Makers of power modules for motor drives, chargers and solar inverters need an unpatterned, metal-faced insulating plate: a substrate blank. They etch a circuit into one face, mount chips on it, divide the plate by laser, and solder or sinter the other face to a cooler. The plate must carry the current, pass the chips' heat straight through and keep the cooler isolated from the circuit.

The modules are of the 1,200 V class and are filled with insulating gel. Chips lose up to 200 W per square centimetre. The modules heat and cool daily for years, and a cracked or peeling plate cannot be repaired.

We expect to sell 100,000 blanks a year. This is a premium product: life and heat flow come before price, but scrap and slow steps must be kept down.

The maker is a technical ceramics and metal-joining firm. It has powder pressing, casting, kilns, vacuum and gas furnaces, printing, plating, presswork, machining and laser cutting, and it buys powders, strip, foil and pastes.

| Need | Target or limit |
|---|---|
| Field usable for circuits | at least 90 x 105 mm |
| Outline, to fit buyers' adjustable fixtures | at most 130 x 150 mm |
| Total thickness | at most 1.5 mm |
| Mass, for vacuum lifters | at most 160 g |
| Current in a track 10 mm wide | 80 A, cooled |
| Track resistance at 20 °C | at most 40 micro-ohms per square |
| Thermal resistance, face to face, under 1 cm² | at most 0.08 K/W |
| Insulation test, face to face, in oil | 3 kV AC |
| Bow, lying free | at most 0.4 mm |
| Voids under the usable field | at most 1% of its area |
| Temperature cycling | 1,000 cycles, -40 to 125 °C, no cracks or peeling |

**Design reasoning**

**What the plate has to survive**

Three loads act on the same thin stack. A 1 cm² chip losing 200 W may drop at most 200 x 0.08 = 16 K between the faces. The insulator must stand 3 kV, and I will test every blank at 3.5 kV to keep a margin. Metal also expands far more than a ceramic insulator, so with one of those every temperature cycle pulls on the joint and the core.

Thickness is tight. More metal lowers the track resistance and more insulator raises the breakdown voltage, but both use up the 1.5 mm, and the insulator also blocks heat.

**Choosing the insulator**

A filled resin layer is cheap and doesn't crack. At 0.1 mm and 3 W/(m K), though, it gives 0.0001 / (3 x 0.0001) = 0.33 K/W, four times the limit. Alumina at 24 W/(m K) and 0.32 mm gives 0.13 K/W, which also fails.

That leaves aluminium nitride and silicon nitride. Aluminium nitride conducts about twice as well but has about half the strength. Two 0.5 mm copper sheets, yielding at about 100 MPa once cycling has hardened them, put 2 x 0.5 x 100 / 0.32 = 310 MPa into a 0.32 mm core. Silicon nitride bears at least 700 MPa in bending. Aluminium nitride, at about 350 MPa, would need to be some 0.64 mm thick for the same margin, and the stack would then be 1.67 mm. Silicon nitride wins.

Its thickness is held from both sides:

- At 0.5 mm the core alone adds 0.059 K/W, and the stack passes 0.08.
- At 0.25 mm, less 0.03 mm for the spread of cast tape, 15 kV/mm gives 3.3 kV, below my own test.
- At 0.32 mm the thinnest core is 0.29 mm and holds 4.35 kV.

**Copper on both faces**

Oxygen-free copper conducts heat and current well, and it stays clean in a vacuum furnace. The track limit sets its thickness: 0.4 mm gives 43 micro-ohms per square and fails, while 0.5 mm gives 34. Sheets of 0.6 mm would make the stack 1.55 mm. I take 0.5 mm strip.

Only one face needs a circuit, so a thinner metal coat on the cooler side would save copper. But soft copper at 50 MPa and 0.5 mm pulls with 25 N per millimetre of width, 0.425 mm off the core's middle. Unopposed, that curls so thin a plate by millimetres. Equal sheets balance each other, and one blank then serves both faces.

**A joint that wets a nitride**

Ordinary braze doesn't wet silicon nitride. Metallising the core first would work but adds a coating and a firing. I use an active filler, Ag63-Cu35.25-Ti1.75, whose titanium reacts with the ceramic so that the melt can wet it. It is liquid from 815 °C and is brazed at 840 °C, well below copper's melting point.

The filler is screen-printed as paste on both faces of the core. Half the paste is metal, so a 0.030 mm print leaves a 0.015 mm joint. The stack is 0.32 + 2 x (0.015 + 0.5) = 1.35 mm.

**Copper that grows in the furnace**

When the filler freezes near 780 °C, copper has grown about 1.48% and the core 0.24%. The joint then holds the copper stretched while it cools and yields, so it stays about 1.2% larger than it was cut.

The printed field is 110 x 128 mm. Sheets cut to that size would run past the print by about 0.7 mm on every side. I cut them at 108.7 x 126.5 mm and let them grow into place. They are drawn at their cut size, with a border of 2.65 mm along the sides and 2.75 mm at the ends; after brazing it is 2 mm.

**Outline and bare border**

The usable field plus a 6 mm rim needs at least 102 x 117 mm. A plate that filled the buyers' fixtures would weigh about 185 g, over the lifters' limit. I choose 114 x 132 mm, between the two, which gives a usable field of 102 x 120 mm.

The fired outline strays by up to 1%, which is 0.66 mm at each end. Allow 0.1 mm for copper out of place and 0.1 mm for a lip of braze, and the 2 mm border falls to 1.14 mm at the ends and about 0.8 mm at a corner. The shortest way round the edge is then about 1.9 mm. At 2.5 kV/mm in oil, the 3.5 kV test needs 1.4 mm. A 1 mm border would leave about 0.6 mm round the ends and flash over.

**Making 100,000 cores and 200,000 sheets**

The core is tape-cast, punched while green, sintered to size and flattened hot to 0.2 mm of bow. Cutting fired plate by laser would give a truer outline, but at the cost of machine time on every core and a heat-marked edge. Casting and punching ask for one even thickness, no steps and rounded corners, here R 2.5 mm. Nothing is ground afterwards.

The sheets are blanked from levelled strip, one a stroke. Their corners are eased to R 0.3 mm for the punch. The deburred face goes to the ceramic, so that the joint closes right to its edge; the rounded die-roll face looks outward.

Copper strip, ceramic powder and braze paste are bought. There are no bought components.

**Laying up and firing**

1. Lay the bottom sheet on a flat furnace plate, deburred face up.
2. Lay the printed core on it, centred by camera within 0.05 mm and tacked with dots of binder. Centring on the middle shares out the core's size error.
3. Lay the top sheet, deburred face down, in the same way.
4. Weight the stack between flat plates at 5 kPa. Hold it in vacuum for an hour at 400 °C to burn out the binder, then 20 minutes at 840 °C. Both joints form in one firing.
5. Gauge the bow, scan for voids by ultrasound and test the insulation in oil.

**Check against the brief**

| Target | Verdict |
|---|---|
| Usable field 90 x 105 mm | Met: 102 x 120 mm; about 100.9 x 118.7 mm on the smallest core |
| Outline 130 x 150 mm | Met: 115.1 x 133.3 mm on the largest core |
| Thickness 1.5 mm | Met: 1.35 mm; 1.38 mm with the thickest core |
| Mass 160 g | Met: about 140 g (copper 123, core 15, braze 4) |
| 80 A in a 10 mm track | Met by calculation: rated 100 A, where a 10 mm square loses 100² x 35 micro-ohms = 0.35 W at 20 °C and about 0.5 W at 150 °C |
| 40 micro-ohms per square | Met: 35, with the copper stretched 2.4% thinner |
| 0.08 K/W | Met by calculation: 0.038 core + 0.026 copper + under 0.002 braze = about 0.065; 0.068 with the thickest core |
| 3 kV AC in oil | Met by calculation: 4.35 kV through the thinnest core; every blank is tested at 3.5 kV |
| Bow 0.4 mm | To be tested: every blank is gauged to 0.3 mm |
| Voids 1% | To be tested: every blank is scanned to 0.5% |
| 1,000 cycles | To be tested; stress gathers at etched copper edges, which the 310 MPa average doesn't show |
| Price | Not costed |

**What I accept**

- The bare border doesn't hold 1,200 V in air. That rating is for an etched circuit under gel, with the rim cut off.
- The 1.2% growth is calculated. It must be measured on a first firing before the blanking die is finished.
- The as-fired edge can be 0.66 mm out at each end, so buyers' stops locate the plate only roughly. Fine alignment must be taken from the copper.

design.py (build123d, millimetres) builds the pieces and their assembly, and ends with product, the parts list, where each made piece names the folder of its shop programs. Its other words: joins: how the copies of a body hold; order: each copy with the way it comes from, and how far; yearly: how many are made in a year; spec: the ratings, loads, sizes and flows of such a product; tolerances: datums, sizes and fits that matter, by piece.

FILE: design.py
"""Copper-clad silicon nitride substrate: the unpatterned blank for power modules.

Five layers, brazed in vacuum: copper, active braze, ceramic, active braze, copper.
"""

from build123d import *


# Ceramic core: insulates the circuit side from the cooler side and passes the heat; used at its fired size
CORE_W = 114
CORE_L = 132
CORE_R = 2.5
CORE_T = 0.32  # stock thickness
CORE_T_BAND = 0.03  # plus or minus, as the tape is cast
CORE_STRAY = 0.01  # plus or minus: the share by which the fired outline strays
CORE_BOW = 0.2  # at most, lying free after flattening
BORDER = 2  # bare all round once brazed: takes up the stray, and keeps copper and braze 0.7 at least from the edge

# Copper sheets: alike on both faces, so that the plate stays flat as it cools
COPPER_W = CORE_W - 2 * BORDER
COPPER_L = CORE_L - 2 * BORDER
COPPER_T = 0.5  # stock thickness
COPPER_R = 0.3  # square corners eased for the blanking punch
GROWTH = 0.012  # the share by which hot copper outgrows the core; the frozen braze keeps it stretched
# Each sheet is cut smaller and grows out to the border in the furnace; it is drawn as laid up
SHEET_W = round(COPPER_W / (1 + GROWTH), 1)
SHEET_L = round(COPPER_L / (1 + GROWTH), 1)

# Active braze: Ag63-Cu35.25-Ti1.75 paste, printed on both faces of the core inside the border.
# Each film fills its joint; it is drawn as the room between core and sheet
BRAZE_T = 0.015  # the finished joint

# The brazed blank
RIM = 6  # from the core's edge: carries no circuit, and is cut off when the blank is divided
BOW = 0.3  # at most, lying free
CORE_Z = COPPER_T + BRAZE_T
STACK_T = CORE_T + 2 * (BRAZE_T + COPPER_T)


def make_ceramic_core():
    with BuildPart() as core:
        with BuildSketch():
            RectangleRounded(CORE_W, CORE_L, CORE_R)
        extrude(amount=CORE_T)
    return core.part


def make_copper_sheet():
    """The upper face, deburred and flat to its edge, is brazed; the lower one has the die roll and looks outward."""
    with BuildPart() as sheet:
        with BuildSketch():
            RectangleRounded(SHEET_W, SHEET_L, COPPER_R)
        extrude(amount=COPPER_T)
    return sheet.part


if __name__ == "__main__":
    core, sheet = make_ceramic_core(), make_copper_sheet()
    assembly = Compound(children=[
        Location((0, 0, CORE_Z)) * core,  # Ceramic core-1
        # The sheet on the cooler side
        Location((0, 0, 0)) * sheet,  # Copper sheet-1
        # The sheet on the circuit side
        Location((0, 0, STACK_T), (180, 0, 0)) * sheet,  # Copper sheet-2
    ])

product = {
    "name": "Copper-clad silicon nitride substrate",
    "yearly": 100000,
    "pieces": {
        "Ceramic core": {"folder": "ceramic_core", "material": "ceramic Si3N4", "finish": "#bdbdb9 ceramic"},
        "Copper sheet": {"folder": "copper_sheet", "material": "copper OFHC", "finish": "copper"},
    },
    # Active metal brazing: both joints in one firing, in vacuum, between flat plates under 5 kPa.
    # An hour at 400 C burns the binder out; 20 minutes at 840 C melt the filler, which is liquid from 815 C.
    # Each blank is then gauged for bow, scanned for voids (0.5% of the usable field at most) and flash-tested in oil
    "joins": [
        ["Copper sheet-1", "Ceramic core-1", "braze"],
        ["Copper sheet-2", "Ceramic core-1", "braze"],
    ],
    # Laid up middle on middle within 0.05, by camera, whatever size the core has fired to; dots of binder tack the sheets
    "order": [
        {"put": ["Copper sheet-1"]},
        {"put": ["Ceramic core-1"], "from": [0, 0, 1], "travel": 20},
        {"put": ["Copper sheet-2"], "from": [0, 0, 1], "travel": 20},
    ],
    # The core's thickness sets the insulation and the heat path; its outline only has to leave a border
    "tolerances": {
        "Ceramic core": {"datums": [[0, 0, 0]], "features": [{"at": [0, 0, CORE_T], "place": CORE_T_BAND, "ra": 1}]},
    },
    "spec": {
        "size": [CORE_W, CORE_L, STACK_T],
        "usable": [CORE_W - 2 * RIM, CORE_L - 2 * RIM],
        "bow": BOW,
        "grams": 140,
        "test_volts": 3500,  # AC from sheet to sheet, in oil
        # Through the core, for a circuit etched from the blank, cooled and under gel; the bare border doesn't hold it in air
        "volts": 1200,
        "amps": 100,  # in a track 10 mm wide
        "celsius": [-55, 150],
        # Plain flat faces of no standard, which meet cooler and chips once the blank is etched and divided
        "mates": [
            ["Copper sheet-1", "flat solder face for the cooler"],
            ["Copper sheet-2", "flat circuit face for chips"],
        ],
    },
}
